Subject: Tender for reception and guide robots

Dear design office,

We buy for a group of public hospitals. Visitors lose their way, and our desks are too busy to walk with them. We want a free-standing reception and guide robot: it drives itself, talks, shows a menu on a touchscreen, has a head that turns and nods, and gestures with two arms. The arms carry nothing. The framework covers 300 robots a year.

It works indoors on hard, level floors, with a few short, dry ramps of 1 in 14. It should reach 1 m/s and stop from full speed within 1 m on level floor, wet or dry. It must stop short of stairs. One charge lasts an 8 hour shift.

With its arms down it must fit within 560 mm in width and depth and 1,550 mm in height, and weigh no more than 50 kg. The lit touch area lies between 800 and 1,200 mm above the floor, so that wheelchair users reach it. The screen unit mounts by VESA 75.

People will lean on it. It must stay upright with 100 N down on the screen, 35 N backwards on the head, or 60 N sideways at an arm's tip. Children put fingers into every gap. We require a latching stop button to IEC 60947-5-1. The head must not drop when power fails.

The charging docks come under another contract. Each gives 29.4 V at 3 A through two sprung contacts, 80 mm apart and 272 mm above the floor, at the robot's back. Our technicians want to inspect the drive wheels' mountings with the robot standing.

We judge bids on price, and aim at 9,000 euros each with tooling spread over three years. You build small series of machines; we know that large moulds are beyond such a contract, and that a small crew assembles by hand.

Regards,
Equipment purchasing

# The design

**1. What the brief asks of the structure**

The hand loads decide more than the driving does. At mid-head, 1,302 mm up, 35 N gives 45.6 N m. At the tip of a hanging arm, 724 mm up, 60 N gives 43 N m. The base may be only 560 mm wide, so the robot needs weight, and supports that stand far out.

The first mass budget is 37 kg. The pieces add up to nearer 42 kg, or about 411 N, an estimate to be confirmed on the scales. I use 42 kg below, and say where 37 kg would matter.

**2. Staying upright on a small base**

Two driven wheels stand in the middle, 360 mm apart, with castors round them. Fixed wheels would hang free at the foot of a ramp: with castors 190 mm fore and aft, a 1 in 14 slope leaves the middle 190/14/2 = 6.8 mm short. So each wheel sits on a swing arm with 4 degrees of travel each way, 135 × tan 4° = 9.4 mm.

Spring and own weight put about 72 N on each wheel, which leaves 411 − 144 = 267 N on the castors. Their trail of 15 mm can point inwards.

- Four castors at x ±180, y ±118 hold 267 × 0.103 = 27.5 N m fore and aft. That fails.
- Two more at y ±190 raise it to 267 × 0.175 = 46.7 N m. Sideways it is 267 × 0.165 = 44 N m. Six it is.

The base plate is 8 mm steel because it is also ballast. At 4 mm the robot loses about 4 kg, and the side figure falls to 37 N m.

**3. Driving and stopping**

Bought 165 mm hub motors need no gearbox or chain. A 1 in 14 ramp asks 29 N, or 1.2 N m a wheel, against 4 N m rated. The arms trail, with the pivot 135 mm ahead of the axle, so forward drive presses the tyres down; each then pushes about 62 N on stone. Braking lightens them, which limits it to 1.5 m/s².

From 1.2 m/s with 50 ms delay, a dry stop takes 0.06 + 0.48 = 0.54 m. A range sensor under the screen sees the floor about 1.5 m ahead of the front castor. Two more look out in front, splayed 25 degrees to the sides, and two watch the floor behind.

With plain hub motors the robot would creep down a ramp once the drives are cut. These are dearer, and have brakes that close without power and hold 2 N m each. A 5 degree ramp, a little steeper than 1 in 14, asks 411 × sin 5° × 0.0825/2 = 1.5 N m. Down such a ramp, a dry stop from full speed would take about 1.45 m. So the map marks the ramps, and the controller halves the speed before it drives down one. That quarters the braking distance: 0.03 + 1.39/4 = 0.38 m.

**4. A slit for the scanner, closed to fingers**

The scanner needs an open view at shin height. Putting it on top would miss feet and low trolleys. It looks through a 27 mm slit between the base band and the deck. The tyres rise above the band's top just behind, so a steel baffle closes the slit behind the scanner and along both sides, 1.5 mm above the band.

Under the base, 19 mm of floor clearance would leave the castors within a child's reach. A soft rubber lip, bonded round the underside, narrows that gap to 4 mm, too little for a child's fingertip (ISO 13857).

**5. A mast carries the loads, the skin only covers**

Two 20 × 40 mm slotted aluminium uprights join base plate, deck and shoulder plate. A load-bearing shell would need thick walls or large moulds. The screen bolts to the mast through its VESA 75 face. With 100 N at the glass, 85 mm out, the two upper screws take 100 × 85/(75 × 2) = 57 N each. Spring pins set the heights of the shell, camera and screen brackets, so the crew needn't measure them.

The screen's centre is 1,017 mm up and leans back 12 degrees, which puts the lit area at about 935 to 1,099 mm.

**6. Arms that give way**

- Needed: a 0.5 kg arm with its centre 0.2 m out asks about 1 N m. The servo gives 2 N m rated.
- Its 6 N m limit means 6/0.388 = 15 N at the tip, so an arm blocked at its tip does little harm.
- The 60 N side pull makes 22 N m at the shaft. Two 6001 bearings with centres 22 mm apart take about 1 kN each, so the servo's own bearings are spared.
- Fully raised, an arm's tip would be about 1,480 mm up, where 60 N makes 89 N m. With the castors trailing inwards the weight holds only 411 × 0.165 = 68 N m. So the upward swing ends at 60 degrees, which costs the high gestures. The stop pin meets 3 degrees later, with the tip 1,092 − 388 × cos 63° = 916 mm up, and 60 N makes 55 N m.
- With hubs 15 mm shorter, the arms would swing past the body with about 15 mm between. These leave about 29 mm, and a finger needs 25 (ISO 13854).

**7. A head that should hold still without power**

*Pan.* A gearmotor of 0.42 N m drives through 24:72 teeth for about 1.1 N m. Swinging a 2 kg head up to 60°/s in 0.2 s needs roughly 0.1 N m. Two 6806 bearings carry a hollow sleeve, whose 18 mm bore passes the cables.

*Tilt.* Spur gears would let the head drop, and a brake costs space and current. A single-start worm with a 30-tooth wheel should lock itself, though its lead angle, atan(1/12) = 4.8 degrees, leaves little in hand. It gives 1.5 N m; a 2 kg head with its centre within 60 mm of the axis needs 1.2. But then every shove at the head would go into the worm's teeth, so the wheel slips on its hub at 1.8 N m. That limits the worm's thrust to 1.8/0.015 = 120 N. The specified push at mid-head, 37 mm above the axis, makes 1.3 N m and does not slip it by itself. At the crown it does, and the head gives way as far as a stop pin.

The neck collar ends in a ball about the tilt axis, so its gap to the head stays at 2 to 4 mm at every angle.

The yoke is a slice of 150 × 50 mm tube. The 120 mm size would set the head 30 mm lower, and a hand could then force the chin to about 6 mm from the body; the clutch doesn't limit that hand's push. The taller neck keeps about 30 mm there, more than a finger's 25.

**8. Power and the stop button**

The dock's 29.4 V suits seven lithium cells in series: 25.9 V, 15 Ah, 388 Wh. An empty pack takes at least 15/3 = 5 hours, and longer if the computers stay on. The stop button has two contacts, and either one cuts the drive supply through its own relay. Computers stay on, the wheel driver shorts the windings to brake, and the wheels' own brakes close.

**9. Making 300 a year within the price**

- **Body shells, base band, underside:** vacuum-formed ABS, routed. Front and rear shells share one form tool, and so do the band's halves. Forming asks for draft and leaves the inside loose in size, so printed blocks and laser-cut ribs are bonded in to give exact seats.
- **Head, arms, ears, screen case, hatch, sensor panel:** injection moulded, because they need bosses, wells and lips, and their moulds are small. Left and right arms use the same pieces.
- **Plates and brackets:** laser cut and bent from steel or aluminium; no press tools.
- **Shafts, pins, neck housing:** turned. **Swing arms, shoulder housings, yoke:** milled from bar or tube.
- **Bought:** hub motors, castors, rubber strip for the lip, servos, gearmotors, worm set, bearings, battery, scanner, cameras, displays, computers.

**10. Cables**

Eleven cables run between the uprights in two printed combs. Head cables have slack at both neck joints. The arms need none. Grommet holes pass the plugs, so leads arrive finished.

**11. Assembly and service**

1. Fit posts, pivots, swing arms, wheels and springs to the base plate.
2. Add mast, scanner, battery and castors.
3. Lower the deck over the mast; fit boards and brackets.
4. Build shoulders and neck on the shoulder plate, and bolt it on; add yoke and tilt drive, with the clutch set on the bench.
5. Hang the front shell, screen and head frame; lay the harness while back and head are open.
6. Close the rear shell, plug the battery through the hatch, and close that.
7. Close the head; fit arms, underside with its rubber lip, and band.

The band goes on last and comes off first. Four screws free each half, which slides off level and bares springs, pivots and the axles' nuts. Screws tapped into the swing arms would show only their heads, from below, so they run through to nuts on top.

**12. Check against the brief**

- Size: met, 508 × 486 × 1,430 mm of 560 × 560 × 1,550, arms down.
- Mass: met, 37 kg budgeted and about 42 kg estimated, of 50 kg.
- Speed: met, 834 degrees a second at the wheels, or 1.2 m/s, against 1.
- Stopping: 0.54 m dry by calculation. About 0.9 m wet is an estimate, to be tested; if it passes the 1 m allowed, the top speed must come down towards 1 m/s.
- Ramps: climbing met. Standing with the drives cut is met by calculation, with 2 N m a wheel against 1.5. Down a dry 5 degree ramp, a stop from half speed takes about 0.38 m by estimate, to be tested.
- Stairs: to be tested. The sensor ahead sees about 1.5 m, against 0.9 m for a wet stop.
- 8 hours: missed at full draw. 388/8 = 48 W on average, and the electronics alone can draw 44 W, which leaves 4 W for converter losses, drives and brakes. The pack must grow unless a measured shift, with its idle time, shows that it lasts. That shift also has to give the new size, for which room must be found in the base, and which charges longer at 3 A. The model below doesn't have a larger pack yet.
- Touch height and VESA 75: met, 935 to 1,099 mm within 800 to 1,200, and four M4 inserts on a 75 mm square.
- Hand loads: met for standing upright with the arms hanging, with almost no margin before castors lift. Fore and aft the weight holds 411 × 0.175 = 72 N m. On a lower corner of the screen, about 74 mm outside the castors, 100 N makes 7 N m. The push at mid-head makes 45.6 N m of the 46.7 that the castors hold, so the scales must confirm the weight, and that it lies in the middle: below about 41 kg they lift. A push at the crown, 35 × 1.43 = 50 N m, does lift them, and at 37 kg they would lift at about 36 N m, though the robot would not fall. With an arm raised to its stop, 60 N makes 55 N m: castors lift, but the weight holds 68 N m, so the robot stays up. It is no handrail. The arm's strength at 60 N is to be tested, once the pull on its four flange inserts is worked out.
- Fingers: met at the slit and the neck gap, and beside the shoulders and under the chin, where about 29 and 30 mm stay open. Met under the base on level floor, with 4 mm below the rubber lip. At the foot of a ramp the lip's sides rise to about 4 + 6.8 = 11 mm in passing, while its front edge, 63 mm ahead of the front castor's wheel, brushes the slope, which is 63/14 = 4.5 mm up there. At the top the sides bend on the edge. The 11 mm lets a child's finger in, so that stays open: the sides need a lip that follows the floor, which isn't in the model yet. How the lip drags and wears at both is to be tested.
- Stop button: it latches, and its two contacts cut the drives. IEC 60947-5-1 isn't shown; we need the maker's certificate before release.
- Head without power: not shown. The clutch holds 1.8 N m against 1.2, but a greased worm can run back from about 5 degrees, and this one has 4.8. The drag of the motor's gears must be worked out, and the tilted head tested under vibration; if it creeps, the motor needs a brake.
- Dock: met for position, with contacts 80 mm apart and 272 mm up at the back. Its 29.4 V reaches the pack through a diode, which costs some of the voltage, so how full the pack gets is to be tested; if too little, a low-loss transistor circuit must replace the diode.
- Inspection standing: met for springs, pivots and the nuts that clamp the axles, all in sight with the band off. The wheels themselves come out from below, with the underside off. So does the battery, in the workshop.
- Price: not costed. Parts, assembly hours, and tooling spread over 900 robots must be added up against 9,000 euros before we bid. Shared form tools, small moulds, identical arms and laser-cut brackets serve it.

design.py (build123d, millimetres) builds the pieces and their assembly, and ends with product, the parts list, where each made piece names the folder of its shop programs. Part 1 of 5:

FILE: design.py
"""Reception and guide robot: two hub motors, two swinging arms, a head that turns and nods, and a chest screen."""
import math
from bisect import bisect
from functools import cache
from itertools import accumulate

from build123d import *


UP, DOWN, RIGHT, LEFT, BACK, FRONT = (0, 0, 1), (0, 0, -1), (1, 0, 0), (-1, 0, 0), (0, 1, 0), (0, -1, 0)  # as seen from the front
STANDING = (Align.CENTER, Align.CENTER, Align.MIN)
HANGING = (Align.CENTER, Align.CENTER, Align.MAX)


def pair(x, y):
    return [(-x, y), (x, y)]


def four(x, y):
    return pair(x, -y) + pair(x, y)


def around(centres, spots):
    return [(x + u, y + v) for x, y in centres for u, v in spots]


def polar(radius, degrees):
    return radius * math.cos(math.radians(degrees)), radius * math.sin(math.radians(degrees))


# Common sizes
WALL, BAND_WALL = 3.1, 2.9  # formed sheet, as it is after the draw
SKIN = 2.5  # mouldings
INSIDE_R, OUTSIDE_R, RIM_R = SKIN / 2, 1.5 * SKIN, 2  # corners between moulded walls; rims that show, and shallow steps, take the last
SHUT_OFF = 4  # degrees of lean where a mould's halves shut on each other
BOND = 0.15  # glue line
SHEET, THIN = 2, 1.5
EDGE = 0.5  # lead-in chamfers
CLEAR = {3: 3.4, 4: 4.5, 5: 5.5, 6: 6.6}  # ISO 273 medium
PITCH = {3: 0.5, 4: 0.7, 5: 0.8, 6: 1}
INSERT_D, INSERT_LENGTH = 5, 6  # M4 heat-set insert
CLINCH_HOLE = {3: 4.2, 4: 5.4}  # self-clinching nuts and standoffs
BOSS_D, PILOT_D, TAPPING_CLEAR = 6, 2.3, 3.2  # for 2.9 thread-forming screws
WELL_D = 7
SQUEEZE, BEARING_PRESS = 0.3, 0.01  # interference of rubber sleeves, and of pressed bearing rings
CABLE_HOLE, WIRE_HOLE = 22, 14  # their grommets pass a USB-A or six-pole plug, and a three-pole plug
FINE_PITCH = 0.5  # M5 x 0.5 of the home sensors

# Body: height, half width, half depth, fullness. Depths
BODY = [(140, 247, 234, 2.7), (180, 246, 233, 2.7), (215, 245, 231, 2.7), (260, 238, 223, 2.7), (340, 208, 194, 2.6), (430, 168, 158, 2.5),
        (525, 140, 130, 2.5), (615, 125, 113, 2.5), (710, 119, 108, 2.5), (800, 126, 109, 2.5), (880, 135, 111, 2.6), (960, 151, 112, 2.7),
        (1040, 171, 110, 2.8), (1090, 175, 104, 2.8), (1120, 172, 92, 2.7), (1146, 152, 71, 2.5), (1162, 120, 52, 2.3), (1173, 76, 34, 2.1), (1179, 36, 17, 2)]
LEAN = 0.035  # draft towards the side seams
SEAM = 0.3
FRONT_HEM, REAR_HEM = 180, 155
NECKLINE_HALF, NECKLINE_Z, NECKLINE_SAG = 68, 1175, 25
SHAFT_NOTCH_D, SHAFT_NOTCH_X, SHAFT_NOTCH_DEEP = 32, 184, 9
CHEST_WINDOW, CHEST_WINDOW_Z = (136, 128), 1005
CHEST_GRILLE_Z, CHEST_GRILLE, CHEST_HOLE, CHEST_PITCH = 868, (140, 46), 4, 7
SKIRT_GRILLE_Z, SKIRT_HOLE, SKIRT_PITCH, SKIRT_RINGS = 267, 2.5, 8, 4
SKIRT_RING_D, SKIRT_RING_BALL, SKIRT_RING_DEEP = 76, 2, 0.7  # the fine groove round the grille
PROBE_Z, PROBE_D, PROBE_Y = 338, 30, -186
PANEL_TOP, PANEL_CORNER, PANEL_BOTTOM = (122, 533), (149, 412), 362
PANEL_LIP, PANEL_GAP = 6, 0.3
POCKET_Y = -128
POCKET, POCKET_BLEND = [(POCKET_Y, 32, 397, 508), (-160, 52, 384, 518), (-200, 80, 358, 530)], 3  # y, width, foot, top
WINDOW, WINDOW_Z = (22, 75), 442
HATCH, HATCH_Z = (190, 204), 328
HATCH_SCREW_X, HATCH_SEATS = 68, [(240, -211), (416, -146)]  # height and y of the screws' seats
RECESS, RECESS_Z, RECESS_Y, RECESS_RIM_R = (112, 30), 272, -209, 3
CONTACT_X, SWITCH_X, JACK_X = 40, -11, 15
STOP_BUTTON_Z, STOP_BUTTON_D = 960, 22.3  # IEC 60947-5-1
CORNER_X, CORNER_Y, CORNER_Z = 140, 178, {"front": 228, "rear": 214}  # shell fixings
MIDDLE_Y, MIDDLE_X = 80, {"front": 32, "rear": 20}
MIDDLE_Z = {"front": (640, 915), "rear": (700, 1033)}
BLOCK_HEIGHT, BLOCK_SEAT, BLOCK_BORE = 24, 6, 9
SEAM_RIB_T, SEAM_RIB, SHOULDER_RIB = 6, (190, 1060, 14), (1133, 1172, 22)  # foot, top and width of the ribs along the side seams
SEAM_PIN, SEAM_PIN_HOLE, SEAM_PIN_Z, SHOULDER_PIN_Z, SEAM_SCREW_Z = (5, 14), 5.2, (230, 390, 550, 710, 870, 1020), 1168, 1150
CHEST_SPEAKER_Y, CHEST_SPEAKER_SCREWS = -86, pair(80, 0)
SKIRT_SPEAKER_Y, SKIRT_SPEAKER_SCREWS = -192, four(33, 33)

# Base: half width, half depth, radius of the sides and of the corners
BAND_PLAN, BAND_Z, BAND_ROUND, BAND_DRAFT = (250, 243, 750, 178), 35, 8, 1.5
TRAY_INSET, TRAY_TOP, TRAY_ROUND, TRAY_DRAFT = 5, 44, 8, 3
FLOOR_LIP, FLOOR_GAP = 2, 4  # a rubber lip round the tray, too near the floor for a child's fingertip; it brushes the foot of a ramp, and bends at the top
BAND_SEAM, BAND_SCREW_Y = 0.6, (15, 55)  # the band is parted under the shells' seams, and screwed on at its sides
BAND_SENSOR_Z, BAND_SENSOR_D = 105, 22
BAND_SENSORS = pair(100, 235) + pair(157, 214) + [(0, 240)]  # two probes, two floor-edge sensors and the dock receiver

# Chassis
PLATE_Z, PLATE_T = 62, 8
PLATE_TOP = PLATE_Z + PLATE_T
PLATE_INSET, LUG_INSET, LUG_LENGTH, LUG_THREAD = 11, 3.85, 140, 9  # the plate's edge backs the band against a kick, and its lugs take the band's screws
TRAY_POST, BAND_POST = 40, 80
TRAY_Z, BAND_TOP = PLATE_Z - TRAY_POST - WALL, PLATE_TOP + BAND_POST + BAND_WALL
TRACK, WHEEL_D, TYRE, AXLE_D, AXLE_FLAT, AXLE_END = 360, 165, 45, 16, 6.5, 107
AXLE_Z, TYRE_ROOM, TYRE_SLOT = WHEEL_D / 2, TYRE + 10, 160
SWING_X, SWING_W, SWING_H, SWING_LOW, SWING_FRONT, SWING_BACK = 130, 40, 25, -5, -147, 25
# The arms trail: driving forward presses the wheels down, 62 N of push each on stone; braking lightens them, and they skid at 1.5 m/s2, before the castors lift
PIVOT_Y, PIVOT_RISE, PIVOT_D, BUSH_D = -135, 6, 10, 12
PIVOT_Z = AXLE_Z + PIVOT_RISE
FORK_GAP, FORK_T, FORK_LENGTH = 42.6, 3, 40
FORK_SCREWS = pair(11, 0)
CAP_T, CAP_SCREWS = 12, four(11, 16)  # the cap stands off the arm, and bridges the axle's flat
SWING = 4  # degrees each way: 9.4 at the wheel, where the foot of a 5 degree ramp takes 8.3
SPRING_Y, SPRING_D, SPRING_WIRE, SPRING_FITTED, SPRING_FREE = -65, 24, 2.8, 36, 43  # 72 N on each wheel; the castors keep 65% of the weight
SPRING_Z = AXLE_Z + SWING_LOW + SWING_H
# Six castors, as far out as they can swivel in the tray. However they trail, the robot stays on them up to 44 N m from the side, and 46 N m from front or back
CASTORS, CASTOR_SCREWS, CASTOR_D, CASTOR_TRAIL = four(180, 118) + [(0, -190), (0, 190)], four(19, 19), 50, 15
CASTOR_ROOM = CASTOR_TRAIL + CASTOR_D / 2 + 3
TRAY_POSTS, BAND_POSTS = four(100, 170) + pair(220, 0), four(84, 205)
FRONT_PILLAR, REAR_PILLAR, PILLAR_D = (92, -90), (62, 190), 16
PILLARS = pair(*FRONT_PILLAR) + pair(*REAR_PILLAR)
# With 50 ms of delay, a stop from 1.2 m/s takes 550 on dry stone, 900 on wet. Ramps are driven down at half speed: 380 on a dry 5 degree one, not 1450. The far step sensor, under the screen, sees the floor
# 1530 ahead of the front castor; two more look out of the slit, for an edge that comes from the side.
STEP_SENSORS, STEP_SENSOR_DIP, STEP_SENSOR_SCREWS, FAR_SENSOR_DIP = [(-108, -200, -25), (108, -200, 25)], 20, pair(14, 0), 30
# The floor-edge sensors look out of the band's rear corners, 100 or more ahead of every castor at any skew; the robot reverses at 0.2 m/s, and stops from that in 30.
EDGE_SENSOR_DIP = 45
BATTERY, BATTERY_Y, BATTERY_SCREWS, STRAP_SCREWS = (156, 110, 72), 100, four(50, 68), four(11, 68)
BATTERY_LEAD_X, BATTERY_NOTCH, CASTOR_NOTCH = -32, (20, 30), (60, 16)
PAD, PAD_SQUEEZED = (36, 90, 3), 2
STRAP_HEIGHT = BATTERY[2] + PAD_SQUEEZED - PLATE_T
LIDAR_Y, LIDAR_Z, LIDAR_D, LIDAR_SCREWS, LIDAR_FEET = -118, 136, 76, four(20, 20), four(56, 22)
# In the band's top, for mast, wheels, scanner and pillars: x, width, front, back and corner radius. All run out at the seam, so that each half slides off
BAND_OPENINGS = [(0, 2 * FRONT_PILLAR[0] + PILLAR_D + 4, -70, 70, 8), *[(x, TYRE_ROOM, -62, 62, 8) for x, _ in pair(TRACK / 2, 0)],
                 (0, LIDAR_D + 4, LIDAR_Y - LIDAR_D / 2 - 2, 0, LIDAR_D / 2), *[(x, PILLAR_D + 4, y - PILLAR_D / 2 - 2, 0, PILLAR_D / 2) for x, y in pair(*FRONT_PILLAR)],
                 (0, 2 * REAR_PILLAR[0] + PILLAR_D + 8, 0, REAR_PILLAR[1] + PILLAR_D / 2 + 4, 8)]
DECK_PLAN, DECK_Z, DECK_OPENING = (237, 227, 640, 185), FRONT_HEM, (70, 56, 12)
DECK_EDGE = 0.3  # chamfer on the edge that a hand meets in the laser slit
DECK_TOP = DECK_Z + SHEET
BAFFLE_Y, BAFFLE_X, BAFFLE_BACK, BAFFLE_SCREWS = -74, 230, 70, pair(200, -56) + pair(70, -56) + pair(217, 55)
DRIVER, DRIVER_AT, DRIVER_SCREWS = (97, 150, 31), (-162, 30), four(38, 69)
COMPUTER, COMPUTER_AT, COMPUTER_SCREWS = (97, 144, 34), (162, 30), four(38, 66)
CASE_SOCKETS = (-36, -18, 0, 18, 36)
BOARD_T, BOARD_RISE = 1.6, 8
POWER_BOARD, POWER_AT, POWER_SCREWS = (210, 130), (0, 105), [(x, y) for x in (-100, -58, 26, 100) for y in (-60, 60)]
POWER_FUSE, FUSE_PEG = (-31, -36), 2.4
MOTION_BOARD, MOTION_AT, MOTION_SCREWS = (110, 80), (0, -100), four(50, 35)
POWER_PLUGS = {"wheel driver": (-80, -55), "battery": (-40, -55), "computer": (0, -56), "screen": (14, -56), "motion board": (46, -56), "bus": (86, -56),
               "stop button": (-80, 57), "contacts": (-42, 57), "socket": (-26, 57), "main switch": (-8, 57), "thermistor": (10, 57), "dock receiver": (42, 58)}
MOTION_PLUGS = {"left servo": (-36, 33), "pan motor": (-19, 33), "supply": (0, 33), "tilt motor": (19, 33), "right servo": (36, 33),
                "wheel driver": (-47, 16), "power board": (-47, 3), "tilt sensor": (-47, -10), "left edge": (-47, -23), "computer": (47, 16), "pan sensor": (47, -10), "right edge": (47, -23),
                "left probe": (-36, -33), "left step": (-22, -33), "front step": (-9, -33), "front probe": (5, -33), "right step": (20, -33), "right probe": (35, -33)}
ANGLE_FEET = pair(8, 22)

# Mast: 20 x 40 slot-6 profile
MAST_X, MAST_W, MAST_DEPTH, MAST_TOP = 60, 20, 40, 1050
MAST_SIDE = MAST_X + MAST_W / 2
SLOT_Y, SLOT_W, SLOT_LIP, SLOT_DEEP = 10, 6.2, 1.8, 6.5
MAST_SCREWS = four(MAST_X, SLOT_Y)
GUSSET_RISE, GUSSET_REACH = 34, 22
MAST_PIN = 4  # spring pins through the uprights set the height of each bracket
COMB_Z, COMB_HEIGHT, COMB_EAR, COMB_ROW = (520, 830), 12, 6, 8
HARNESS = {"left servo": (-36, -COMB_ROW, 4), "front step": (-16, -COMB_ROW, 3), "screen": (-6, -COMB_ROW, 4), "network": (6, -COMB_ROW, 4),
           "skirt speaker": (16, -COMB_ROW, 3), "pan sensor": (26, -COMB_ROW, 2.5),
           "pan motor": (-26, COMB_ROW, 4), "tilt sensor": (-16, COMB_ROW, 2.5), "stop button": (0, COMB_ROW, 4), "tilt motor": (16, COMB_ROW, 4), "right servo": (36, COMB_ROW, 4)}  # x, y, diameter
CAMERA_Y, CAMERA_SCREWS = POCKET_Y + SKIN + 27, [(0, -22.5), (0, 22.5)]

# Screen
SCREEN_Y, SCREEN_Z, SCREEN_LEAN = -165, 1017, 12
SCREEN, SCREEN_ROUND, BEZEL_DEEP, HOUSING_DEEP = (328, 224), 24, 10, 32
LIT, PANEL_MODULE = (296, 167), (308, 182, 7)  # 13.3 inch, 16:9
SCREEN_SCREWS, WELL_FLOOR = four(140, 99), 2
PLINTH, PLINTH_DEEP, VESA = (126, 116), 85, four(37.5, 37.5)  # VESA 75
FACE_CAMERA, FACE_CAMERA_HOLES = (-44, 98), [(-8, 7), (8, 5)]
LIGHT_SENSOR, LIGHT_SENSOR_D = (-132, 89), 3
CAMERA_LEAD = (FACE_CAMERA[0], FACE_CAMERA[1] - 4)
KEYS, KEY_Z = {"power": (0, 18), "call": (86, 24)}, -15  # place and width on the top edge
FAR_SENSOR = (22, 6)  # width and height, in the middle of the bottom edge
ANDROID_SCREWS, ANDROID_SOCKETS = four(45, 31), [(x, y) for y in (-29, 29) for x in (-26, 0, 26)]
SCREEN_MAST_SCREWS, SCREEN_MAST_PINS = [(-SLOT_Y, 1000), (SLOT_Y, 960)], (965, 995)
MAST_PIN_Z = sorted((WINDOW_Z, *MIDDLE_Z["front"], *MIDDLE_Z["rear"], *SCREEN_MAST_PINS))
SCREEN_PLACE = Pos(0, SCREEN_Y, SCREEN_Z) * Rot(90 - SCREEN_LEAN, 0, 0)

# Arms: height from the shoulder, half breadth, and x of the inner face, the seam and the outer face from the hub. Breadths
SHOULDER_Z, HUB_X, HUB_D = 1092, 177, 85
ARM = [(-388, 5, 9, 13, 16), (-382, 12, 11, 17, 21), (-368, 20, 15, 24, 29), (-337, 31, 20, 38, 45), (-292, 41, 24, 51, 60), (-202, 53, 27, 64, 74),
       (-132, 57, 27, 67, 77), (-62, 56, 25, 61, 71), (-17, 53, 23, 51, 60), (10, 48, 22, 42, 50), (28, 38, 21, 34, 40), (40, 23, 20, 27, 31), (46, 7, 19, 23, 26)]  # the long hub keeps the arm 29 off the body
ARM_SEAM = 0.4
ARM_SCREWS = [(-26, -62, 55), (26, -62, 55), (0, -180, 59), (0, -295, 45)]  # y, z and x of the joint face
SOCKET_D, SOCKET_PLAY, SOCKET_SLIDE, ARM_SCREW_HOLE = 10, 0.2, 0.8, 3.7  # the sockets and holes that take the cover's bosses and screws
ARM_RANGE, OVERRUN = (-40, 60), 3  # from an arm raised higher, a side pull of 60 N could tip the robot
FLANGE_X, FLANGE_T, FLANGE_D, FLANGE_HUB, FLANGE_R = 13, 4, 46, 24, 17
FLANGE_SCREWS = [polar(FLANGE_R, a) for a in (45, 135, 225, 315)]
FLANGE_SET, SET_SCREW_WAY, HUB_RIBS, RIB_T = 6, 6.4, 12, 1.5
SET_TURN = 30  # the set screw's way runs out beside the arm, where a straight driver reaches it
SET_WAY = (0, *polar(1, SET_TURN - 90))
KEY, KEY_SEAT, KEY_WAY = (12, 4, 4), 2.5, 1.8  # DIN 6885 A

# Shoulder drives
SHOULDER_T = 6
SHOULDER_TOP = MAST_TOP + SHOULDER_T
HOUSING_X, HOUSING_LENGTH, HOUSING_W, HOUSING_H = 104, 56, 40, 60
HOUSING_END = HOUSING_X + HOUSING_LENGTH
HOUSING_FEET = [(14, -11), (14, 11), (42, 0)]
SHAFT_D, SHOULDER_BEARING, BEARING_GAP = 12, (12, 28, 8), 14  # 6001
SERVO_LENGTH, SERVO_SPIGOT, SERVO_SCREWS = 34, 16, pair(11, 8) + pair(11, -29)
SERVO_SHAFT, SPLINE_ROOT, SPLINE_TEETH, SPLINE_END = 8, 7, 15, 12  # the 8 mm, 15-tooth spline of large servos
STOP_T, STOP_SCREWS, STOP_PIN, STOP_PIN_X = 6, four(15, 16), 6, 4.5
CABLE_X, CABLE_Y = 46, 34

# Neck
NECK_BEARING, NECK_D, NECK_FLANGE, NECK_SPIGOT, NECK_TOP = (30, 42, 7), 54, 70, 47, 1127  # 6806
NECK_FOOT = SHOULDER_TOP - 3
NECK_SCREWS = [polar(31, a) for a in (25, 155, 205, 335)]
SLEEVE_D, SLEEVE_BORE, SLEEVE_SPIGOT, SLEEVE_FOOT, SLEEVE_TOP = 36, 18, 21, 1028, 1137
SLEEVE_SCREWS = [polar(14, a) for a in (45, 135, 225, 315)]
MODULE, GEAR_TEETH, PINION_TEETH, GEAR_FACE, GEAR_HUB, BACKLASH = 1, 72, 24, 8, 10, 0.1
PAN_MOTOR_Y = MODULE * (GEAR_TEETH + PINION_TEETH) / 2
PAN_RANGE, PAN_STOP_R = 45, 30
PAN_SENSOR, PAN_SENSOR_GAP = (0, -42), 0.8  # 2.5 outside the gear's teeth, with nothing but the flag under its face
FLAG_R, FLAG_ARC, FLAG_SCREWS = 46, (215, 270), [polar(29, a) for a in (228, 255)]
MOTOR_SHAFT, MOTOR_SCREWS = 4, pair(8.5, 0)
DISH_D, DISH_SCREWS = 138, [polar(24, a) for a in (45, 135, 225, 315)]
COLLAR_D, COLLAR_TOP, COLLAR_SCREWS = 92, 1240, four(16, 15)
BOWL_R = 76  # the collar ends in a ball about the tilt axis, 2 to 4 from the throat at every angle, so no finger gets between them
# The neck is tall enough to keep the chin about 30 off the shell at every angle, even when a hand pushes the head
TILT_Z, TILT_RANGE = 1265, 15
TILT_STOP_R, TILT_STOP_PIN, TILT_OVERRUN = 21, (5, 55), 1  # a head that is pushed comes up against this pin, before it meets the collar
YOKE_W, YOKE_H, YOKE_T, YOKE_FRONT, YOKE_BACK = 50, 150, 4, -27, 29
TILT_BEARING, TILT_FLAT, TILT_HALF = (10, 19, 5), 7, 28  # F6800
SPOT_FACE_X, SPOT_FACE_D = 24.5, 22  # the bearings' flanges lie on machined faces, whatever the tube's width
WAVE_WASHER, WAVE_FITTED, WAVE_FREE = (10.2, 13, 0.2), 1, 1.5  # it takes up the rest, and loads both bearings with 30 N
WORM_D, WHEEL_TEETH, WORM_WHEEL = 12, 30, (18, 33, 7)  # the wheel's bore, outside and face
WORM_Y = (WORM_D + MODULE * WHEEL_TEETH) / 2
# The wheel slips on its hub at 1.8 N m: two disc springs press it with 690 N. That spares the teeth, holds the worm's thrust to 120 N, and lets a hand push the head back
CLUTCH_D, CLUTCH_SCREW, CLUTCH_PITCH, CLUTCH_FLAT, CLUTCH_END = 26, 16, 1.5, 7.1, -17
DISC_SPRING, DISC_FITTED, DISC_FREE = (16.3, 31.5, 0.8), 1.06, 1.85  # DIN 2093 C
WORM_BEARING, CARRIER_SCREWS, ROOF_NOTCH = (4, 11, 4), pair(16.5, 13) + pair(16.5, 25), (24, 15)  # F694
CARRIER_W, CARRIER_FRONT, CARRIER_BACK, CARRIER_SPINE, CARRIER_TOP = 40, 6, 36, 6, 4
CARRIER_LEDGE, CARRIER_FOOT, CARRIER_TOE = -10.9, 6, 13
CARRIER_PIN, CARRIER_PINS, DRIVER_HOLE = 3, pair(16.5, 19), 7.5
WHEEL_SET_X, TILT_SENSOR, SENSOR_LENGTH = 10, (-16, -14), 20  # the sensor finds the lower edge of the fork

# Head, about the ears' axis
HEAD_Z, HEAD_R, CROWN, CHIN, CHIN_FULL, HEAD_SINK = 1302, 123, 128, 95, 2.3, 6
VISOR_HALF, VISOR_Z, VISOR_UP, VISOR_DOWN, VISOR_T, VISOR_LEDGE = 101, -4, 79, 65, 3, 4
VISOR_RIM_R, GATE_RELIEF, GATE_RELIEF_DEEP = 0.35, (6, 0.8), 3.5  # the opening's rim is blunted, and relieved where the visor's gate is cut off
THROAT_D = 132
LIP, LIP_UNDER, LIP_PLAY = 2, 1.35, 0.15  # the front half's lip lies in a rebate of the rear half
EAR_D, EAR_X, EAR_RIM_X, EAR_TAPER = 68, 139, 112, 0.09
EAR_ROOT_X, EAR_BLEND, EAR_PLAY, EAR_SINK = 125, 10, 1, 0.6  # the head flares into a collar round each ear
MIC_HOLES, MIC_HOLE, MIC_Z, MIC_SCREWS = four(17, 17), 2, 106, pair(12, 0)
FACE_PLATE_Y, WING_X = -50, 104
FACE_SCREWS, HEAD_POSTS, HEAD_POST_LENGTH = pair(68, 67) + pair(73, -56), pair(45, 66) + pair(58, -28), 100
LCD_Z, LCD_RISE, LCD_SCREWS = 5, 2.5, four(77, 44)  # 7 inch
HEAD_FORK_SCREWS = pair(14, -2) + pair(14, 15)
HEAD_NUTS = HEAD_POSTS + around([(0, TILT_Z - HEAD_Z)], HEAD_FORK_SCREWS)


# ---------------------------------------------------------------- modelling helpers

def at(x, y, z, way=UP):
    """A place whose Z points along way."""
    return Plane((x, y, z), z_dir=way).location


def facing(y):
    """The upright plane at y, seen from the front."""
    return Plane.XZ.offset(-y)


def beside(x):
    """The upright plane at x, seen from the right."""
    return Plane.YZ.offset(x)


def drilled(plane, spots, d, depth=None):
    with Locations(plane), Locations(*spots):
        Hole(d / 2, depth)


def tapped(plane, spots, size, depth):
    """Blind threads; the tap drill goes three pitches deeper."""
    drilled(plane, spots, size, depth)
    drilled(plane, spots, size - PITCH[size], depth + 3 * PITCH[size])


def cones(plane, spots, d, length, draft):
    """Round posts that stand on a plane and widen by the draft."""
    return [Solid.make_cone(d / 2, d / 2 + length * math.tan(math.radians(draft)), length, plane.shift_origin(plane.from_local_coords(s))) for s in spots]


def drafted(sketch, length, draft):
    """A prism that narrows by the draft, or widens if that is negative."""
    face = sketch.face()
    way = face.normal_at() * length
    end = Face(face.outer_wire().offset_2d(-abs(length) * math.tan(math.radians(draft)), Kind.INTERSECTION))
    return Solid.make_loft([face.outer_wire(), end.outer_wire().translate(way)], ruled=True)


def rounded_loft(*levels):
    """A drafted block through (z, width, height, corner radius)."""
    with BuildPart() as block:
        for z, w, h, r in levels:
            with BuildSketch(Plane.XY.offset(z)):
                RectangleRounded(w, h, r)
        loft(ruled=True)
    return block.part


def turned(profile, bore=((0, None),)):
    """A round piece along Z from its outline and its bore, both (diameter, z) from the foot up."""
    inside = [(d, z) for d, z in bore if z is not None] or [(0, profile[0][1]), (0, profile[-1][1])]
    with BuildPart() as piece:
        with BuildSketch(Plane.XZ):
            Polygon(*[(d / 2, z) for d, z in [*profile, *inside[::-1]]], align=None)
        revolve(axis=Axis.Z)
    return piece.part


def largest(part, k=1):
    """The k-th largest face: the skin, then the inside, of a moulding."""
    return part.faces().sort_by(SortBy.AREA)[-k]


def folded(points, t):
    """The section of a bent sheet that lies to the left of the points; the inner radius is one thickness."""
    line = [Vector(p) for p in points]
    ways = [(b - a).normalized() for a, b in zip(line, line[1:])]
    lefts = [Vector(-w.Y, w.X) * t for w in ways]
    other = [line[0] + lefts[0], *(p + a + b for p, a, b in zip(line[1:], lefts, lefts[1:])), line[-1] + lefts[-1]]
    with BuildSketch() as section:
        Polygon(*other[::-1], *line, align=None)
        for p, q, a, b in zip(line[1:], other[1:], ways, ways[1:]):
            inner, outer = (q, p) if a.cross(b).Z > 0 else (p, q)
            fillet(section.vertices().sort_by_distance(inner)[0], t)
            fillet(section.vertices().sort_by_distance(outer)[0], 2 * t)
    return section.sketch


def plan(sizes, inset=0):
    """The base's outline: a square with bulged sides and round corners."""
    a, b, side, corner = (s - inset for s in sizes)
    with BuildSketch() as outline:
        for k, centre in enumerate(pair(side - a, 0) + [(0, side - b), (0, b - side)]):
            with Locations(Pos(centre) * Rot(0, 0, (180, 0, 90, 270)[k])):
                Circle(side, mode=Mode.INTERSECT if k else Mode.ADD)
        fillet(outline.vertices(), corner)
    return outline.sketch


def through(rows):
    """A smooth curve through the rows that never overshoots them, as a function from 0 to 1."""
    steps = [math.dist(a[:3], b[:3]) for a, b in zip(rows, rows[1:])]
    rates = [[(v - u) / h for u, v in zip(a, b)] for a, b, h in zip(rows, rows[1:], steps)]
    slopes = [rates[0], *([2 * p * q / (p + q) if p * q > 0 else 0 for p, q in zip(a, b)] for a, b in zip(rates, rates[1:])), rates[-1]]
    marks = [0, *accumulate(steps)]

    def row(share):
        k = min(max(bisect(marks, share * marks[-1]) - 1, 0), len(steps) - 1)
        t, h = (share * marks[-1] - marks[k]) / steps[k], steps[k]
        return [(1 + 2 * t) * (1 - t) ** 2 * a + t * (1 - t) ** 2 * h * p + t * t * (3 - 2 * t) * b + t * t * (t - 1) * h * q
                for a, b, p, q in zip(rows[k], rows[k + 1], slopes[k], slopes[k + 1])]
    return row


def oval(turn, fullness):
    """A point of the unit superellipse."""
    r = (abs(math.cos(turn)) ** fullness + abs(math.sin(turn)) ** fullness) ** (-1 / fullness)
    return r * math.cos(turn), r * math.sin(turn)


def arch(points):
    """A spline through evenly spaced points, closed by its chord."""
    return Wire([Edge.make_spline(points, parameters=list(range(len(points)))), Edge.make_line(points[-1], points[0])])


def inward(surface, s, t, inset):
    """The point that lies inset under a surface given as a function of s and t."""
    step = 0.001
    return surface(s, t) - (surface(s + step, t) - surface(s - step, t)).cross(surface(s, t + step) - surface(s, t - step)).normalized() * inset


# ---------------------------------------------------------------- body shells; the rear ones are built facing forward and turned round

body_row = through(BODY)


def body_point(share, turn):
    z, a, b, fullness = body_row(share)
    u, v = oval(turn, fullness)
    return Vector((a - LEAN * b * v) * u, -b * v, z)


@cache
def body(inset):
    """The front half of the body, inset under its skin; it runs on past the side seams."""
    rows, spans, sections = 44, 16, []
    for i in range(rows + 1):
        share = i / rows
        points = [inward(body_point, share, math.pi * k / spans, inset) for k in range(spans + 1)]
        if i in (0, rows):
            points = [Vector(p.X, p.Y, body_row(share)[0] - inset) for p in points]
        way = (body_point(share, 0) - body_point(share, 0.02)).normalized()
        past = points[0] + way * max((points[1] - points[0]).length, 14 + inset)
        sections.append(arch([past, *points, Vector(-past.X, past.Y, past.Z)]))
    return Solid.make_loft(sections)


def skin_y(x, z, inset=0):
    """Where the body's front lies at x and z."""
    return body(inset).faces().sort_by(SortBy.AREA)[-1].find_intersection_points(Axis((x, 0, z), FRONT))[0][0].Y


def neckline():
    with BuildSketch() as cut:
        with BuildLine():
            ThreePointArc((-NECKLINE_HALF, NECKLINE_Z), (0, NECKLINE_Z - NECKLINE_SAG), (NECKLINE_HALF, NECKLINE_Z))
            Polyline((NECKLINE_HALF, NECKLINE_Z), (NECKLINE_HALF, NECKLINE_Z + 20), (-NECKLINE_HALF, NECKLINE_Z + 20), (-NECKLINE_HALF, NECKLINE_Z))
        make_face()
    return cut.sketch


def shield(grow=0):
    """The outline of the sensor panel's window."""
    with BuildSketch() as outline:
        with BuildLine():
            left, right = pair(*PANEL_CORNER)
            ThreePointArc(left, (0, PANEL_BOTTOM), right)
            Polyline(right, *pair(*PANEL_TOP)[::-1], left)
        make_face()
        fillet(outline.vertices(), 12)
        if grow:
            offset(amount=grow)
    return outline.sketch


def rounded_window(size, z, radius, grow=0):
    with BuildSketch() as outline:
        with Locations((0, z)):
            RectangleRounded(size[0] + 2 * grow, size[1] + 2 * grow, radius + grow)
    return outline.sketch


def chest_grille():
    a, b = (s / 2 for s in CHEST_GRILLE)
    grid = [(i * CHEST_PITCH, (j + 0.5) * CHEST_PITCH) for i in range(-10, 11) for j in range(-3, 3)]
    return [(x, CHEST_GRILLE_Z + z) for x, z in grid if (abs(x) / a) ** 2.5 + (abs(z) / b) ** 2.5 < 0.97]


def skirt_grille():
    rings = [polar(k * SKIRT_PITCH, 60 * i / k) for k in range(1, SKIRT_RINGS + 1) for i in range(6 * k)]
    return around([(0, SKIRT_GRILLE_Z)], [(0, 0), *rings])


def skirt_ring(points=24):
    """The path of the ball that cuts the groove round the skirt's grille."""
    skin = body(0).faces().sort_by(SortBy.AREA)[-1]
    spots = around([(0, SKIRT_GRILLE_Z)], [polar(SKIRT_RING_D / 2, 360 * k / points) for k in range(points)])
    hits = [skin.find_intersection_points(Axis((x, 0, z), FRONT))[0] for x, z in spots]
    return [point + normal * (SKIRT_RING_BALL / 2 - SKIRT_RING_DEEP) for point, normal in hits]


def shell_screws(side):
    return pair(CORNER_X, CORNER_Z[side]) + [s for z in MIDDLE_Z[side] for s in pair(MIDDLE_X[side], z)]


def seam_point(z, under):
    """The x and z of the point that lies so far from the shell's inside, along the normal of the side seam at height z."""
    share = bisect(range(4000), z, key=lambda k: body_row(k / 4000)[0]) / 4000
    skin = body_point(share, 0)
    along = body_point(share + 0.001, 0) - body_point(share - 0.001, 0)
    out = Vector(along.Z, 0, -along.X).normalized()
    start = Vector(skin.X, -SEAM_RIB_T, skin.Z)
    hits = body(WALL).faces().sort_by(SortBy.AREA)[-1].find_intersection_points(Axis(start, out))
    point = min((p for p, _ in hits), key=lambda p: (p - start).length) - out * under
    return round(point.X, 2), round(point.Z, 2)


def rib_outline(foot, top, width, arcs):
    heights = [foot + (top - foot) * k / (2 * arcs) for k in range(2 * arcs + 1)]
    outer, inner = ([seam_point(z, under) for z in heights] for under in (BOND / 2, width))
    with BuildSketch() as outline:
        with BuildLine():
            for edge in (outer, inner):
                for k in range(arcs):
                    ThreePointArc(*edge[2 * k:2 * k + 3])
            for k in (0, -1):
                Line(outer[k], inner[k])
        make_face()
    return outline.sketch


def seam_pins():
    return [seam_point(z, SEAM_RIB[2] / 2) for z in SEAM_PIN_Z]


def shoulder_pin():
    return seam_point(SHOULDER_PIN_Z, SHOULDER_RIB[2] / 2)


def seam_screw():
    return seam_point(SEAM_SCREW_Z, SHOULDER_RIB[2] / 2 + 2)


def make_seam_rib():
    """Bonded inside each edge of both shells. The ribs of front and rear meet on pins, and their top ends bear on the ends of the shoulder plate."""
    with BuildPart() as rib:
        with BuildSketch():
            add(rib_outline(*SEAM_RIB, 18))
            with Locations((HOUSING_END + 0.3, MAST_TOP - 5)):
                Rectangle(40, 40, align=(Align.MAX, Align.MIN), mode=Mode.SUBTRACT)
        extrude(amount=SEAM_RIB_T)
        drilled(Plane.XY, seam_pins(), SEAM_PIN_HOLE)
    return rib.part


def make_shoulder_rib():
    """The same over the shoulder, where a screw draws the shells together."""
    with BuildPart() as rib:
        extrude(rib_outline(*SHOULDER_RIB, 4), SEAM_RIB_T, dir=UP)
        drilled(Plane.XY, [shoulder_pin()], SEAM_PIN_HOLE)
        drilled(Plane.XY, [seam_screw()], INSERT_D)
    return rib.part


def half_shell(hem):
    with BuildPart() as shell:
        add(body(0))
        add(body(WALL), mode=Mode.SUBTRACT)
        with Locations((0, -SEAM, hem)):
            Box(600, 300, 1100, align=(Align.CENTER, Align.MAX, Align.MIN), mode=Mode.INTERSECT)
        extrude(Plane.XZ * neckline(), 300, dir=FRONT, mode=Mode.SUBTRACT)
        drilled(Plane.XZ, pair(SHAFT_NOTCH_X, SHOULDER_Z), SHAFT_NOTCH_D, SHAFT_NOTCH_DEEP)
    return shell.part


def make_front_shell():
    with BuildPart() as shell:
        add(half_shell(FRONT_HEM))
        with BuildSketch(Plane.XZ):
            add(shield())
            add(rounded_window(CHEST_WINDOW, CHEST_WINDOW_Z, 16))
            with Locations((0, PROBE_Z)):
                Circle(PROBE_D / 2)
            with Locations(*chest_grille()):
                Circle(CHEST_HOLE / 2)
            with Locations(*skirt_grille()):
                Circle(SKIRT_HOLE / 2)
        extrude(amount=300, mode=Mode.SUBTRACT)
        ring = Edge.make_spline(skirt_ring(), periodic=True)
        with BuildSketch(Plane(ring @ 0, x_dir=BACK, z_dir=ring % 0)):
            Circle(SKIRT_RING_BALL / 2)
        sweep(path=ring, binormal=Edge.make_spline([p + Vector(BACK) for p in skirt_ring()], periodic=True), mode=Mode.SUBTRACT)
    return shell.part


def make_rear_shell():
    with BuildPart() as shell:
        add(half_shell(REAR_HEM))
        with BuildSketch(Plane.XZ):
            add(rounded_window(HATCH, HATCH_Z, 20))
            with Locations((0, STOP_BUTTON_Z)):
                Circle(STOP_BUTTON_D / 2)
            with Locations(*shell_screws("rear"), *pair(*seam_screw())):
                Circle(BLOCK_BORE / 2)
        extrude(amount=300, mode=Mode.SUBTRACT)
    return shell.part


def panel_prism(grow):
    """The sensor panel's drafted edge."""
    return drafted(facing(-30) * shield(grow - PANEL_GAP), 175, 0.6)


def pocket(grow):
    """The flared pocket in front of the depth camera."""
    with BuildPart() as hollow:
        for k, (y, width, foot, top) in enumerate(POCKET):
            with BuildSketch(facing(y if k else y + grow)):
                with Locations((0, (foot + top) / 2)):
                    SlotOverall(top - foot + 2.4 * grow, width + 2.1 * grow, rotation=90)
        loft()
    return hollow.part


def lip_outline():
    """Seen from the side: the lip ends square, where it would run out to a feather edge."""
    (x0, z0), (x1, z1) = PANEL_CORNER, PANEL_TOP
    ends = [(skin_y(x0 + (x1 - x0) * s + PANEL_LIP - 1, z0 + (z1 - z0) * s, WALL + BOND) - 1, z0 + (z1 - z0) * s) for s in (0, 0.2, 0.5, 0.9)]
    low, high = PANEL_BOTTOM - 40, z1 + 40
    with BuildSketch() as outline:
        Polygon((-250, low), (ends[0][0], low), *ends, (ends[-1][0], high), (-250, high), align=None)
    return outline.sketch


def make_sensor_panel():
    """Flush in the front shell's window, with a lip that is bonded behind it."""
    with BuildPart() as panel:
        extrude(facing(-40) * shield(PANEL_LIP), 200, dir=FRONT)
        extrude(Plane.YZ * lip_outline(), 200, both=True, mode=Mode.INTERSECT)
        add(body(0), mode=Mode.INTERSECT)
        add(panel_prism(20).cut(panel_prism(0)).cut(body(WALL + BOND)), mode=Mode.SUBTRACT)
        room = body(WALL + BOND + SKIN).fuse(panel_prism(-SKIN).intersect(body(SKIN)).solid())
        add(room.cut(pocket(SKIN)), mode=Mode.SUBTRACT)
        add(pocket(0), mode=Mode.SUBTRACT)
        fillet(largest(panel).inner_wires()[0].edges(), POCKET_BLEND)
        fillet(largest(panel, 2).inner_wires()[0].edges(), INSIDE_R)
        for y, radius in ((POCKET_Y, INSIDE_R), (POCKET_Y + SKIN, OUTSIDE_R)):
            fillet(panel.faces().filter_by(Plane.XZ).sort_by_distance((0, y, WINDOW_Z))[0].edges(), radius)
        with BuildSketch(facing(POCKET_Y)):
            with Locations((0, WINDOW_Z)):
                SlotOverall(WINDOW[1] - 3, WINDOW[0] - 3, rotation=90)
        extrude(amount=-SKIN, mode=Mode.SUBTRACT)
    return panel.part


def make_camera_window():
    with BuildPart() as window:
        with BuildSketch():
            SlotOverall(WINDOW[1], WINDOW[0], rotation=90)
        extrude(amount=1)
    return window.part


def hatch_hollows(grow):
    """The screw wells and the recess for switch, socket and contacts."""
    wells = [w for z, y in HATCH_SEATS for w in cones(facing(y + grow), pair(HATCH_SCREW_X, z), BLOCK_BORE + 2 * grow, 30, 2)]
    return [*wells, drafted(facing(RECESS_Y + grow) * rounded_window(RECESS, RECESS_Z, 8, grow), 30, -3)]


def make_hatch():
    with BuildPart() as hatch:
        extrude(facing(-100) * rounded_window(HATCH, HATCH_Z, 20, -0.6), 200, dir=FRONT)
        add(body(0), mode=Mode.INTERSECT)
        add(body(SKIN).cut(*hatch_hollows(SKIN)), mode=Mode.SUBTRACT)
        add(hatch_hollows(0), mode=Mode.SUBTRACT)
        outside, inside = hatch.faces().sort_by(SortBy.AREA)[-2:].sort_by(Axis.Y)
        fillet(inside.inner_wires().edges(), INSIDE_R)
        *wells, recess = outside.inner_wires().sort_by(SortBy.LENGTH)
        fillet(recess.edges(), RECESS_RIM_R)
        fillet(ShapeList(wells).edges(), RIM_R)
        for y, radius in ((RECESS_Y, INSIDE_R), (RECESS_Y + SKIN, RIM_R)):
            fillet(hatch.faces().filter_by(Plane.XZ).sort_by_distance((0, y, RECESS_Z))[0].edges(), radius)
        drilled(Plane.XZ, [s for z, _ in HATCH_SEATS for s in pair(HATCH_SCREW_X, z)], CLEAR[4], 300)
        drilled(Plane.XZ, pair(CONTACT_X, RECESS_Z), 6.2, 300)
        drilled(Plane.XZ, [(JACK_X, RECESS_Z)], 8.2, 300)
        with BuildSketch(Plane.XZ):
            with Locations((SWITCH_X, RECESS_Z)):
                Rectangle(19, 12.7)
        extrude(amount=300, mode=Mode.SUBTRACT)
    return hatch.part


def lining(outline, y):
    """A block from the plane at y out to the shell's inside, to which it is bonded."""
    with BuildPart() as block:
        extrude(facing(y) * outline, 200, dir=FRONT)
        add(body(WALL + BOND), mode=Mode.INTERSECT)
    return block.part


def shell_block(side, spots, y):
    """Front blocks take inserts for screws from inside; rear blocks are counterbored for screws from outside. A jig holds them by these holes while the cement sets."""
    (x0, z), (x1, _) = spots[0], spots[-1]
    with BuildSketch() as outline:
        with Locations(((x0 + x1) / 2, z)):
            RectangleRounded(x1 - x0 + BLOCK_HEIGHT, BLOCK_HEIGHT, 4)
    with BuildPart() as block:
        add(lining(outline.sketch, -y))
        if side == "front":
            drilled(facing(-y), spots, INSERT_D, INSERT_LENGTH + 3)
        else:
            drilled(facing(-y), spots, CLEAR[4], BLOCK_SEAT)
            drilled(facing(-y - BLOCK_SEAT - 50), spots, BLOCK_BORE, 50)
    return block.part


def make_front_waist_block():
    return shell_block("front", pair(MIDDLE_X["front"], MIDDLE_Z["front"][0]), MIDDLE_Y)


def make_front_chest_block():
    return shell_block("front", pair(MIDDLE_X["front"], MIDDLE_Z["front"][1]), MIDDLE_Y)


def make_rear_waist_block():
    return shell_block("rear", pair(MIDDLE_X["rear"], MIDDLE_Z["rear"][0]), MIDDLE_Y)


def make_rear_chest_block():
    return shell_block("rear", pair(MIDDLE_X["rear"], MIDDLE_Z["rear"][1]), MIDDLE_Y)


def make_front_right_block():
    return shell_block("front", [(CORNER_X, CORNER_Z["front"])], CORNER_Y)


def make_front_left_block():
    return mirror(make_front_right_block(), Plane.YZ)


def make_rear_left_block():
    return shell_block("rear", [(CORNER_X, CORNER_Z["rear"])], CORNER_Y)


def make_rear_right_block():
    return mirror(make_rear_left_block(), Plane.YZ)


def hatch_rail(z, y, overlap):
    """Bonded along one edge of the hatch's opening; the hatch's wells seat on its inserts."""
    seat, spots = y + SKIN, pair(HATCH_SCREW_X, z)
    with BuildPart() as rail:
        add(lining(rounded_window((2 * HATCH_SCREW_X + 24, 36), z + overlap, 4), seat + 14))
        extrude(facing(seat) * rounded_window((HATCH[0], 42), z - 2 * overlap, 4), 40, dir=FRONT, mode=Mode.SUBTRACT)
        drilled(facing(seat), spots, INSERT_D, INSERT_LENGTH + 3)
    return rail.part


def make_lower_hatch_rail():
    return hatch_rail(*HATCH_SEATS[0], -6)


def make_upper_hatch_rail():
    return hatch_rail(*HATCH_SEATS[1], 6)


def make_chest_speaker_seat():
    spots = around([(0, CHEST_GRILLE_Z)], CHEST_SPEAKER_SCREWS)
    with BuildSketch() as ring:
        with Locations((0, CHEST_GRILLE_Z)):
            SlotOverall(172, 56)
            SlotOverall(CHEST_GRILLE[0] + 6, CHEST_GRILLE[1], mode=Mode.SUBTRACT)
    with BuildPart() as seat:
        add(lining(ring.sketch, CHEST_SPEAKER_Y))
        drilled(facing(CHEST_SPEAKER_Y), spots, PILOT_D, 8)
    return seat.part


def make_skirt_speaker_seat():
    with BuildSketch() as ring:
        with Locations((0, SKIRT_GRILLE_Z)):
            RectangleRounded(86, 86, 14)
            Circle(SKIRT_RINGS * SKIRT_PITCH + 3, mode=Mode.SUBTRACT)
    with BuildPart() as seat:
        add(lining(ring.sketch, SKIRT_SPEAKER_Y))
        drilled(facing(SKIRT_SPEAKER_Y), around([(0, SKIRT_GRILLE_Z)], SKIRT_SPEAKER_SCREWS), PILOT_D, 8)
    return seat.part


# ---------------------------------------------------------------- base band and underside

def tub(inset, rim, floor, draft, radius, past=0):
    """A drafted tub from its rim to its floor, which may lie above or below; it runs on past the rim."""
    way, slope = math.copysign(1, floor - rim), math.tan(math.radians(draft))
    with BuildPart() as solid:
        with BuildSketch(Plane.XY.offset(rim - way * past)):
            add(plan(BAND_PLAN, inset - past * slope))
        extrude(amount=floor - rim + way * past, taper=draft)
        fillet(solid.faces().sort_by_distance((0, 0, floor))[0].edges(), radius)
    return solid.part


def band_tub(inset, past=0):
    return tub(inset, BAND_Z, BAND_TOP - inset, BAND_DRAFT, BAND_ROUND - inset, past)


def tray_tub(inset, past=0):
    return tub(TRAY_INSET + inset, TRAY_TOP, TRAY_Z + inset, TRAY_DRAFT, TRAY_ROUND - inset, past)


def band_place(x, y, z):
    """Square to the band's wall at height z, where that passes nearest to x, y; the place's X is level."""
    lean = math.tan(math.radians(BAND_DRAFT))
    arc = plan(BAND_PLAN).edges().sort_by_distance((x, y))[0]
    out = (Vector(x, y) - arc.arc_center).normalized()
    return Plane(arc.arc_center + out * (arc.radius - (z - BAND_Z) * lean) + Vector(0, 0, z), x_dir=Vector(UP).cross(out), z_dir=out + Vector(0, 0, lean))


def band_sensor_places():
    return [band_place(x, y, BAND_SENSOR_Z) for x, y in BAND_SENSORS]


def band_screw_places(side):
    """Of the front half (-1) or the rear half (1), left before right."""
    return [band_place(x, side * y, PLATE_Z + PLATE_T / 2) for x in (-BAND_PLAN[0], BAND_PLAN[0]) for y in BAND_SCREW_Y]


def band_opening(x, width, front, back, radius):
    with BuildSketch() as opening:
        with Locations((x, (front + back) / 2)):
            RectangleRounded(width, back - front, radius)
    return opening.sketch


def band_half(side):
    """Its top is the floor of the laser slit, and rests on two posts. Four screws free it, and it slides off level, with the robot standing."""
    with BuildPart() as band:
        add(band_tub(0))
        add(band_tub(BAND_WALL, 1), mode=Mode.SUBTRACT)
        split(bisect_by=facing(side * BAND_SEAM / 2), keep=Keep.TOP if side < 0 else Keep.BOTTOM)
        with BuildSketch(Plane.XY.offset(BAND_TOP)):
            add([band_opening(*sizes) for sizes in BAND_OPENINGS])
        extrude(amount=-BAND_WALL, mode=Mode.SUBTRACT)
        for place in band_screw_places(side):
            drilled(place, [(0, 0)], CLEAR[4], 2 * BAND_WALL)
    return band.part


def make_front_band():
    return band_half(-1)


def make_rear_band():
    with BuildPart() as band:
        add(band_half(1))
        for place in band_sensor_places():
            drilled(place, [(0, 0)], BAND_SENSOR_D, 2 * BAND_WALL)
    return band.part


def tray_openings():
    with BuildSketch() as openings:
        with Locations(*pair(TRACK / 2, 0)):
            SlotOverall(TYRE_SLOT, TYRE_ROOM, rotation=90)
        with Locations(*CASTORS):
            Circle(CASTOR_ROOM)
    return openings.sketch


def make_underside_tray():
    with BuildPart() as tray:
        add(tray_tub(0))
        add(tray_tub(WALL, 1), mode=Mode.SUBTRACT)
        extrude(Plane.XY.offset(TRAY_Z) * tray_openings(), TRAY_ROUND, mode=Mode.SUBTRACT)
        drilled(Plane.XY.offset(TRAY_Z), TRAY_POSTS, CLEAR[4], WALL)
    return tray.part


# ---------------------------------------------------------------- head and neck mouldings; the rear half is built facing forward

def head_point(turn, spin):
    u, v = oval(turn, 2 if turn > 0 else CHIN_FULL)
    return Vector(HEAD_R * u * math.cos(spin), -HEAD_R * u * math.sin(spin), v * (CROWN if turn > 0 else CHIN))


@cache
def head(inset):
    """The front half of the head, inset under its skin; its axis lies behind the seam, which gives the draft."""
    meridian = [inward(head_point, math.radians(a), 0, inset) for a in range(-80, 81, 10)]
    points = [(0, inset - CHIN), *((p.X, p.Z) for p in meridian), (0, CROWN - inset)]
    with BuildPart() as half:
        with BuildSketch(facing(HEAD_SINK)):
            with BuildLine():
                Spline(*points, tangents=((1, 0), (-1, 0)))
                Line(points[-1], points[0])
            make_face()
        revolve(axis=Axis((0, HEAD_SINK, 0), DOWN), revolution_arc=180)
    return half.part

@cache
def eared_head(inset, past=0):
    """The same with the ears' collars blended in; a room runs on past their mouths."""
    foot, mouth = WING_X - 10, EAR_ROOT_X + past
    root = turned([(EAR_D + 2 * (EAR_PLAY + SKIN - inset - EAR_TAPER * (x - EAR_RIM_X)), x) for x in (foot, mouth)])
    with BuildPart() as half:
        add([Plane((0, EAR_SINK, 0), x_dir=BACK, z_dir=way) * root for way in (LEFT, RIGHT)])
        split(bisect_by=facing(HEAD_SINK))
        add(head(inset))
        fillet([e for e in half.edges().filter_by(GeomType.BSPLINE) if foot < abs(e.center().X) and e.center().Y < 0], EAR_BLEND + inset)
    return half.part


def visor_prism(grow):
    """The visor's oval edge, with draft."""
    def ring(y, more):
        unit = [oval(k * math.pi / 12, 2.1 if k < 12 else 2.4) for k in range(24)]
        return Wire([Edge.make_spline([Vector(u * (VISOR_HALF + more), y, VISOR_Z + v * ((VISOR_UP if v > 0 else VISOR_DOWN) + more)) for u, v in unit], periodic=True)])
    return Solid.make_loft([ring(-40, grow - 0.7), ring(-130, grow + 1.7)], ruled=True)


def throat():
    """The opening for the neck."""
    return Solid.make_cylinder(THROAT_D / 2, 80, Plane((0, 0, 24 - CHIN), z_dir=DOWN))


def head_slice(half, y0, y1):
    return half.intersect(Solid.make_box(300, y1 - y0, 300, Plane((-150, y0, -150)))).solid()


def head_half(front):
    with BuildPart() as half:
        add(head_slice(eared_head(0), -150, -SEAM / 2))
        if front:
            add(head_slice(Rot(0, 0, 180) * eared_head(LIP_UNDER), -1, LIP))
        else:
            add(head_slice(eared_head(LIP_UNDER - LIP_PLAY, 1), -LIP - SEAM, 1), mode=Mode.SUBTRACT)
        add(throat(), mode=Mode.SUBTRACT)
    return half.part


def with_microphone_holes(moulding):
    with BuildPart() as half:
        add(moulding)
        drilled(Plane.XY.offset(CROWN), MIC_HOLES[:2], MIC_HOLE, 12)
    return half.part


def head_front_moulding():
    with BuildPart() as half:
        add(head_half(front=True))
        ledge = visor_prism(SKIN).cut(head(VISOR_T + SKIN))
        add(eared_head(SKIN, 1).cut(ledge, *cones(facing(FACE_PLATE_Y), FACE_SCREWS, BOSS_D, 40, 0.7)), mode=Mode.SUBTRACT)
        add(visor_prism(0).cut(head(VISOR_T + BOND)), mode=Mode.SUBTRACT)
        add(visor_prism(-VISOR_LEDGE), mode=Mode.SUBTRACT)
        rim = largest(half).inner_wires()[0]
        fillet(rim.edges(), VISOR_RIM_R)
        foot = rim.edges().sort_by(Axis.Z)[0].closest_points((0, -HEAD_R, -10 * CHIN))[0]
        add(drafted(facing(foot.Y + GATE_RELIEF_DEEP) * rounded_window(GATE_RELIEF, foot.Z, 0.3), GATE_RELIEF_DEEP + 1, -8), mode=Mode.SUBTRACT)
        add(cones(facing(FACE_PLATE_Y), FACE_SCREWS, PILOT_D + 0.1, 11, -0.6), mode=Mode.SUBTRACT)
    return half.part


def make_head_front():
    return with_microphone_holes(head_front_moulding())


def head_wells(grow):
    return cones(facing(grow - (FACE_PLATE_Y + SHEET + HEAD_POST_LENGTH + SKIN)), HEAD_POSTS, WELL_D + 2 * grow, 58, 1)


def head_rear_moulding():
    with BuildPart() as half:
        add(head_half(front=False))
        room = eared_head(SKIN, 1).cut(*head_wells(SKIN))
        add(room.fillet(INSIDE_R, largest(room).inner_wires().edges()), mode=Mode.SUBTRACT)
        add(head_wells(0), mode=Mode.SUBTRACT)
        drilled(Plane.XZ, HEAD_POSTS, CLEAR[3], 70)
    return half.part


def make_head_rear():
    return with_microphone_holes(head_rear_moulding())


def make_visor():
    with BuildPart() as visor:
        add(head(0))
        add(visor_prism(-0.3), mode=Mode.INTERSECT)
        add(head(VISOR_T), mode=Mode.SUBTRACT)
    return visor.part


def ear_cup(inset, past=0):
    height = EAR_X - EAR_RIM_X
    with BuildPart() as cup:
        with Locations((0, 0, -past)):
            Cone(EAR_D / 2 - inset + past * EAR_TAPER, EAR_D / 2 - inset - (height - inset) * EAR_TAPER, height - inset + past, align=STANDING)
        fillet(cup.edges().sort_by(Axis.Z)[-1], 8 - inset)
    return cup.part


def make_ear():
    foot = Plane.XY.offset(WING_X - EAR_RIM_X)
    with BuildPart() as ear:
        add(ear_cup(0))
        add(ear_cup(SKIN, 1), mode=Mode.SUBTRACT)
        add(cones(foot, [(0, 0)], 8.6, EAR_X - WING_X - 1, 0.6))
        drilled(foot, [(0, 0)], INSERT_D, INSERT_LENGTH)
        with Locations((0, 0, foot.origin.Z + INSERT_LENGTH)):
            Cone(INSERT_D / 2, INSERT_D / 2 - 0.3, EAR_X - WING_X - INSERT_LENGTH - SKIN, align=STANDING, mode=Mode.SUBTRACT)
    return ear.part


def round_cup(d, height, radius, inset, past=0):
    """An upright cup's outside, d across at its rim, with 1.5 degrees of draft."""
    slope = math.tan(math.radians(1.5))
    with BuildPart() as cup:
        with Locations((0, 0, inset)):
            Cone(d / 2 - inset - (height - inset) * slope, d / 2 - inset + past * slope, height - inset + past, align=STANDING)
        fillet(cup.edges().sort_by(Axis.Z)[0], radius - inset)
    return cup.part


def collar_cup(inset, past=0):
    height, centre = COLLAR_TOP - SLEEVE_TOP + SKIN, TILT_Z - SLEEVE_TOP + SKIN
    with BuildPart() as cup:
        add(round_cup(COLLAR_D, height, 4, inset))
        with Locations((0, 0, centre)):
            Sphere(BOWL_R - inset)
        split(bisect_by=Plane.XY.offset(height + past), keep=Keep.BOTTOM)
        fillet(cup.edges().filter_by(GeomType.CIRCLE).filter_by(lambda e: e.is_closed).sort_by(Axis.Z)[-2], 4 + inset)
    return cup.part


def make_neck_collar():
    with BuildPart() as collar:
        add(collar_cup(0))
        add(collar_cup(SKIN, 1), mode=Mode.SUBTRACT)
        drilled(Plane.XY, [(0, 0)], SLEEVE_D + 0.6, SKIN)
        drilled(Plane.XY, COLLAR_SCREWS, CLEAR[3], SKIN)
    return collar.part


def dish_cup(inset, past=0):
    return round_cup(DISH_D + 2 * SKIN, 46, 9, inset, past)


def dish_saddle(lower=0):
    """The dish's rim follows the underside of the shoulders."""
    return Solid.make_cylinder(92 - lower, 200, Plane((-100, 0, 41 - 92), z_dir=RIGHT))


def make_neck_dish():
    with BuildPart() as dish:
        add(dish_cup(0))
        add(dish_cup(SKIN, 1), mode=Mode.SUBTRACT)
        add(dish_saddle(), mode=Mode.INTERSECT)
        drilled(Plane.XY, [(0, 0)], SLEEVE_D + 2, SKIN)
        drilled(Plane.XY, DISH_SCREWS, CLEAR[3], SKIN)
    return dish.part


# ---------------------------------------------------------------- arms, about the middle of the hub's face; both sides are the same pieces

arm_row = through(ARM)
ARM_SECTIONS = 40


def arm_rows(inset):
    """Even rows of the arm, or of the room that lies inset under its skin."""
    rows = []
    for i in range(ARM_SECTIONS + 1):
        share = i / ARM_SECTIONS
        a, b = arm_row(share - 0.004), arm_row(share + 0.004)
        slope = [(q - p) / (b[0] - a[0]) for p, q in zip(a, b)]
        z, w, inner, seam, outer = arm_row(share)
        if min(z - ARM[0][0], ARM[-1][0] - z) >= inset - 0.01:
            rows.append((z, w - inset * math.hypot(1, slope[1]), min(inner + inset * math.hypot(1, slope[2]), seam - 0.6), seam,
                         max(outer - inset * math.hypot(1, slope[4]), seam + 0.6)))
    return rows


@cache
def arm_half(side, inset):
    """The arm's inner (-1) or outer (1) half; a room reaches past the seam."""
    sections = []
    for z, w, inner, seam, outer in arm_rows(inset):
        start = seam + side * (-0.5 - inset / 4 if inset else ARM_SEAM)
        high = (outer if side > 0 else inner) - start
        unit = [oval(math.pi / 2 * (1 - math.cos(math.pi * k / 16)) if side > 0 else math.pi * k / 16, 2.1 if side > 0 else 2.5) for k in range(17)]
        sections.append(arch([Vector(start + high * v, (w - LEAN * abs(high) * v) * u, z) for u, v in unit]))
    return Solid.make_loft(sections)


def past_seam(side, gap):
    """All that lies on that side of the arm's seam, from gap on."""
    line = [(seam + side * gap, z) for z, _, _, seam, _ in arm_rows(0)]
    (x0, z0), (x1, z1) = line[0], line[-1]
    with BuildPart() as space:
        with BuildSketch(Plane.XZ):
            with BuildLine():
                Spline(*line)
                Polyline((x1, z1), (x1, z1 + 80), (side * 200, z1 + 80), (side * 200, z0 - 80), (x0, z0 - 80), (x0, z0))
            make_face()
        extrude(amount=150, both=True)
    return space.part
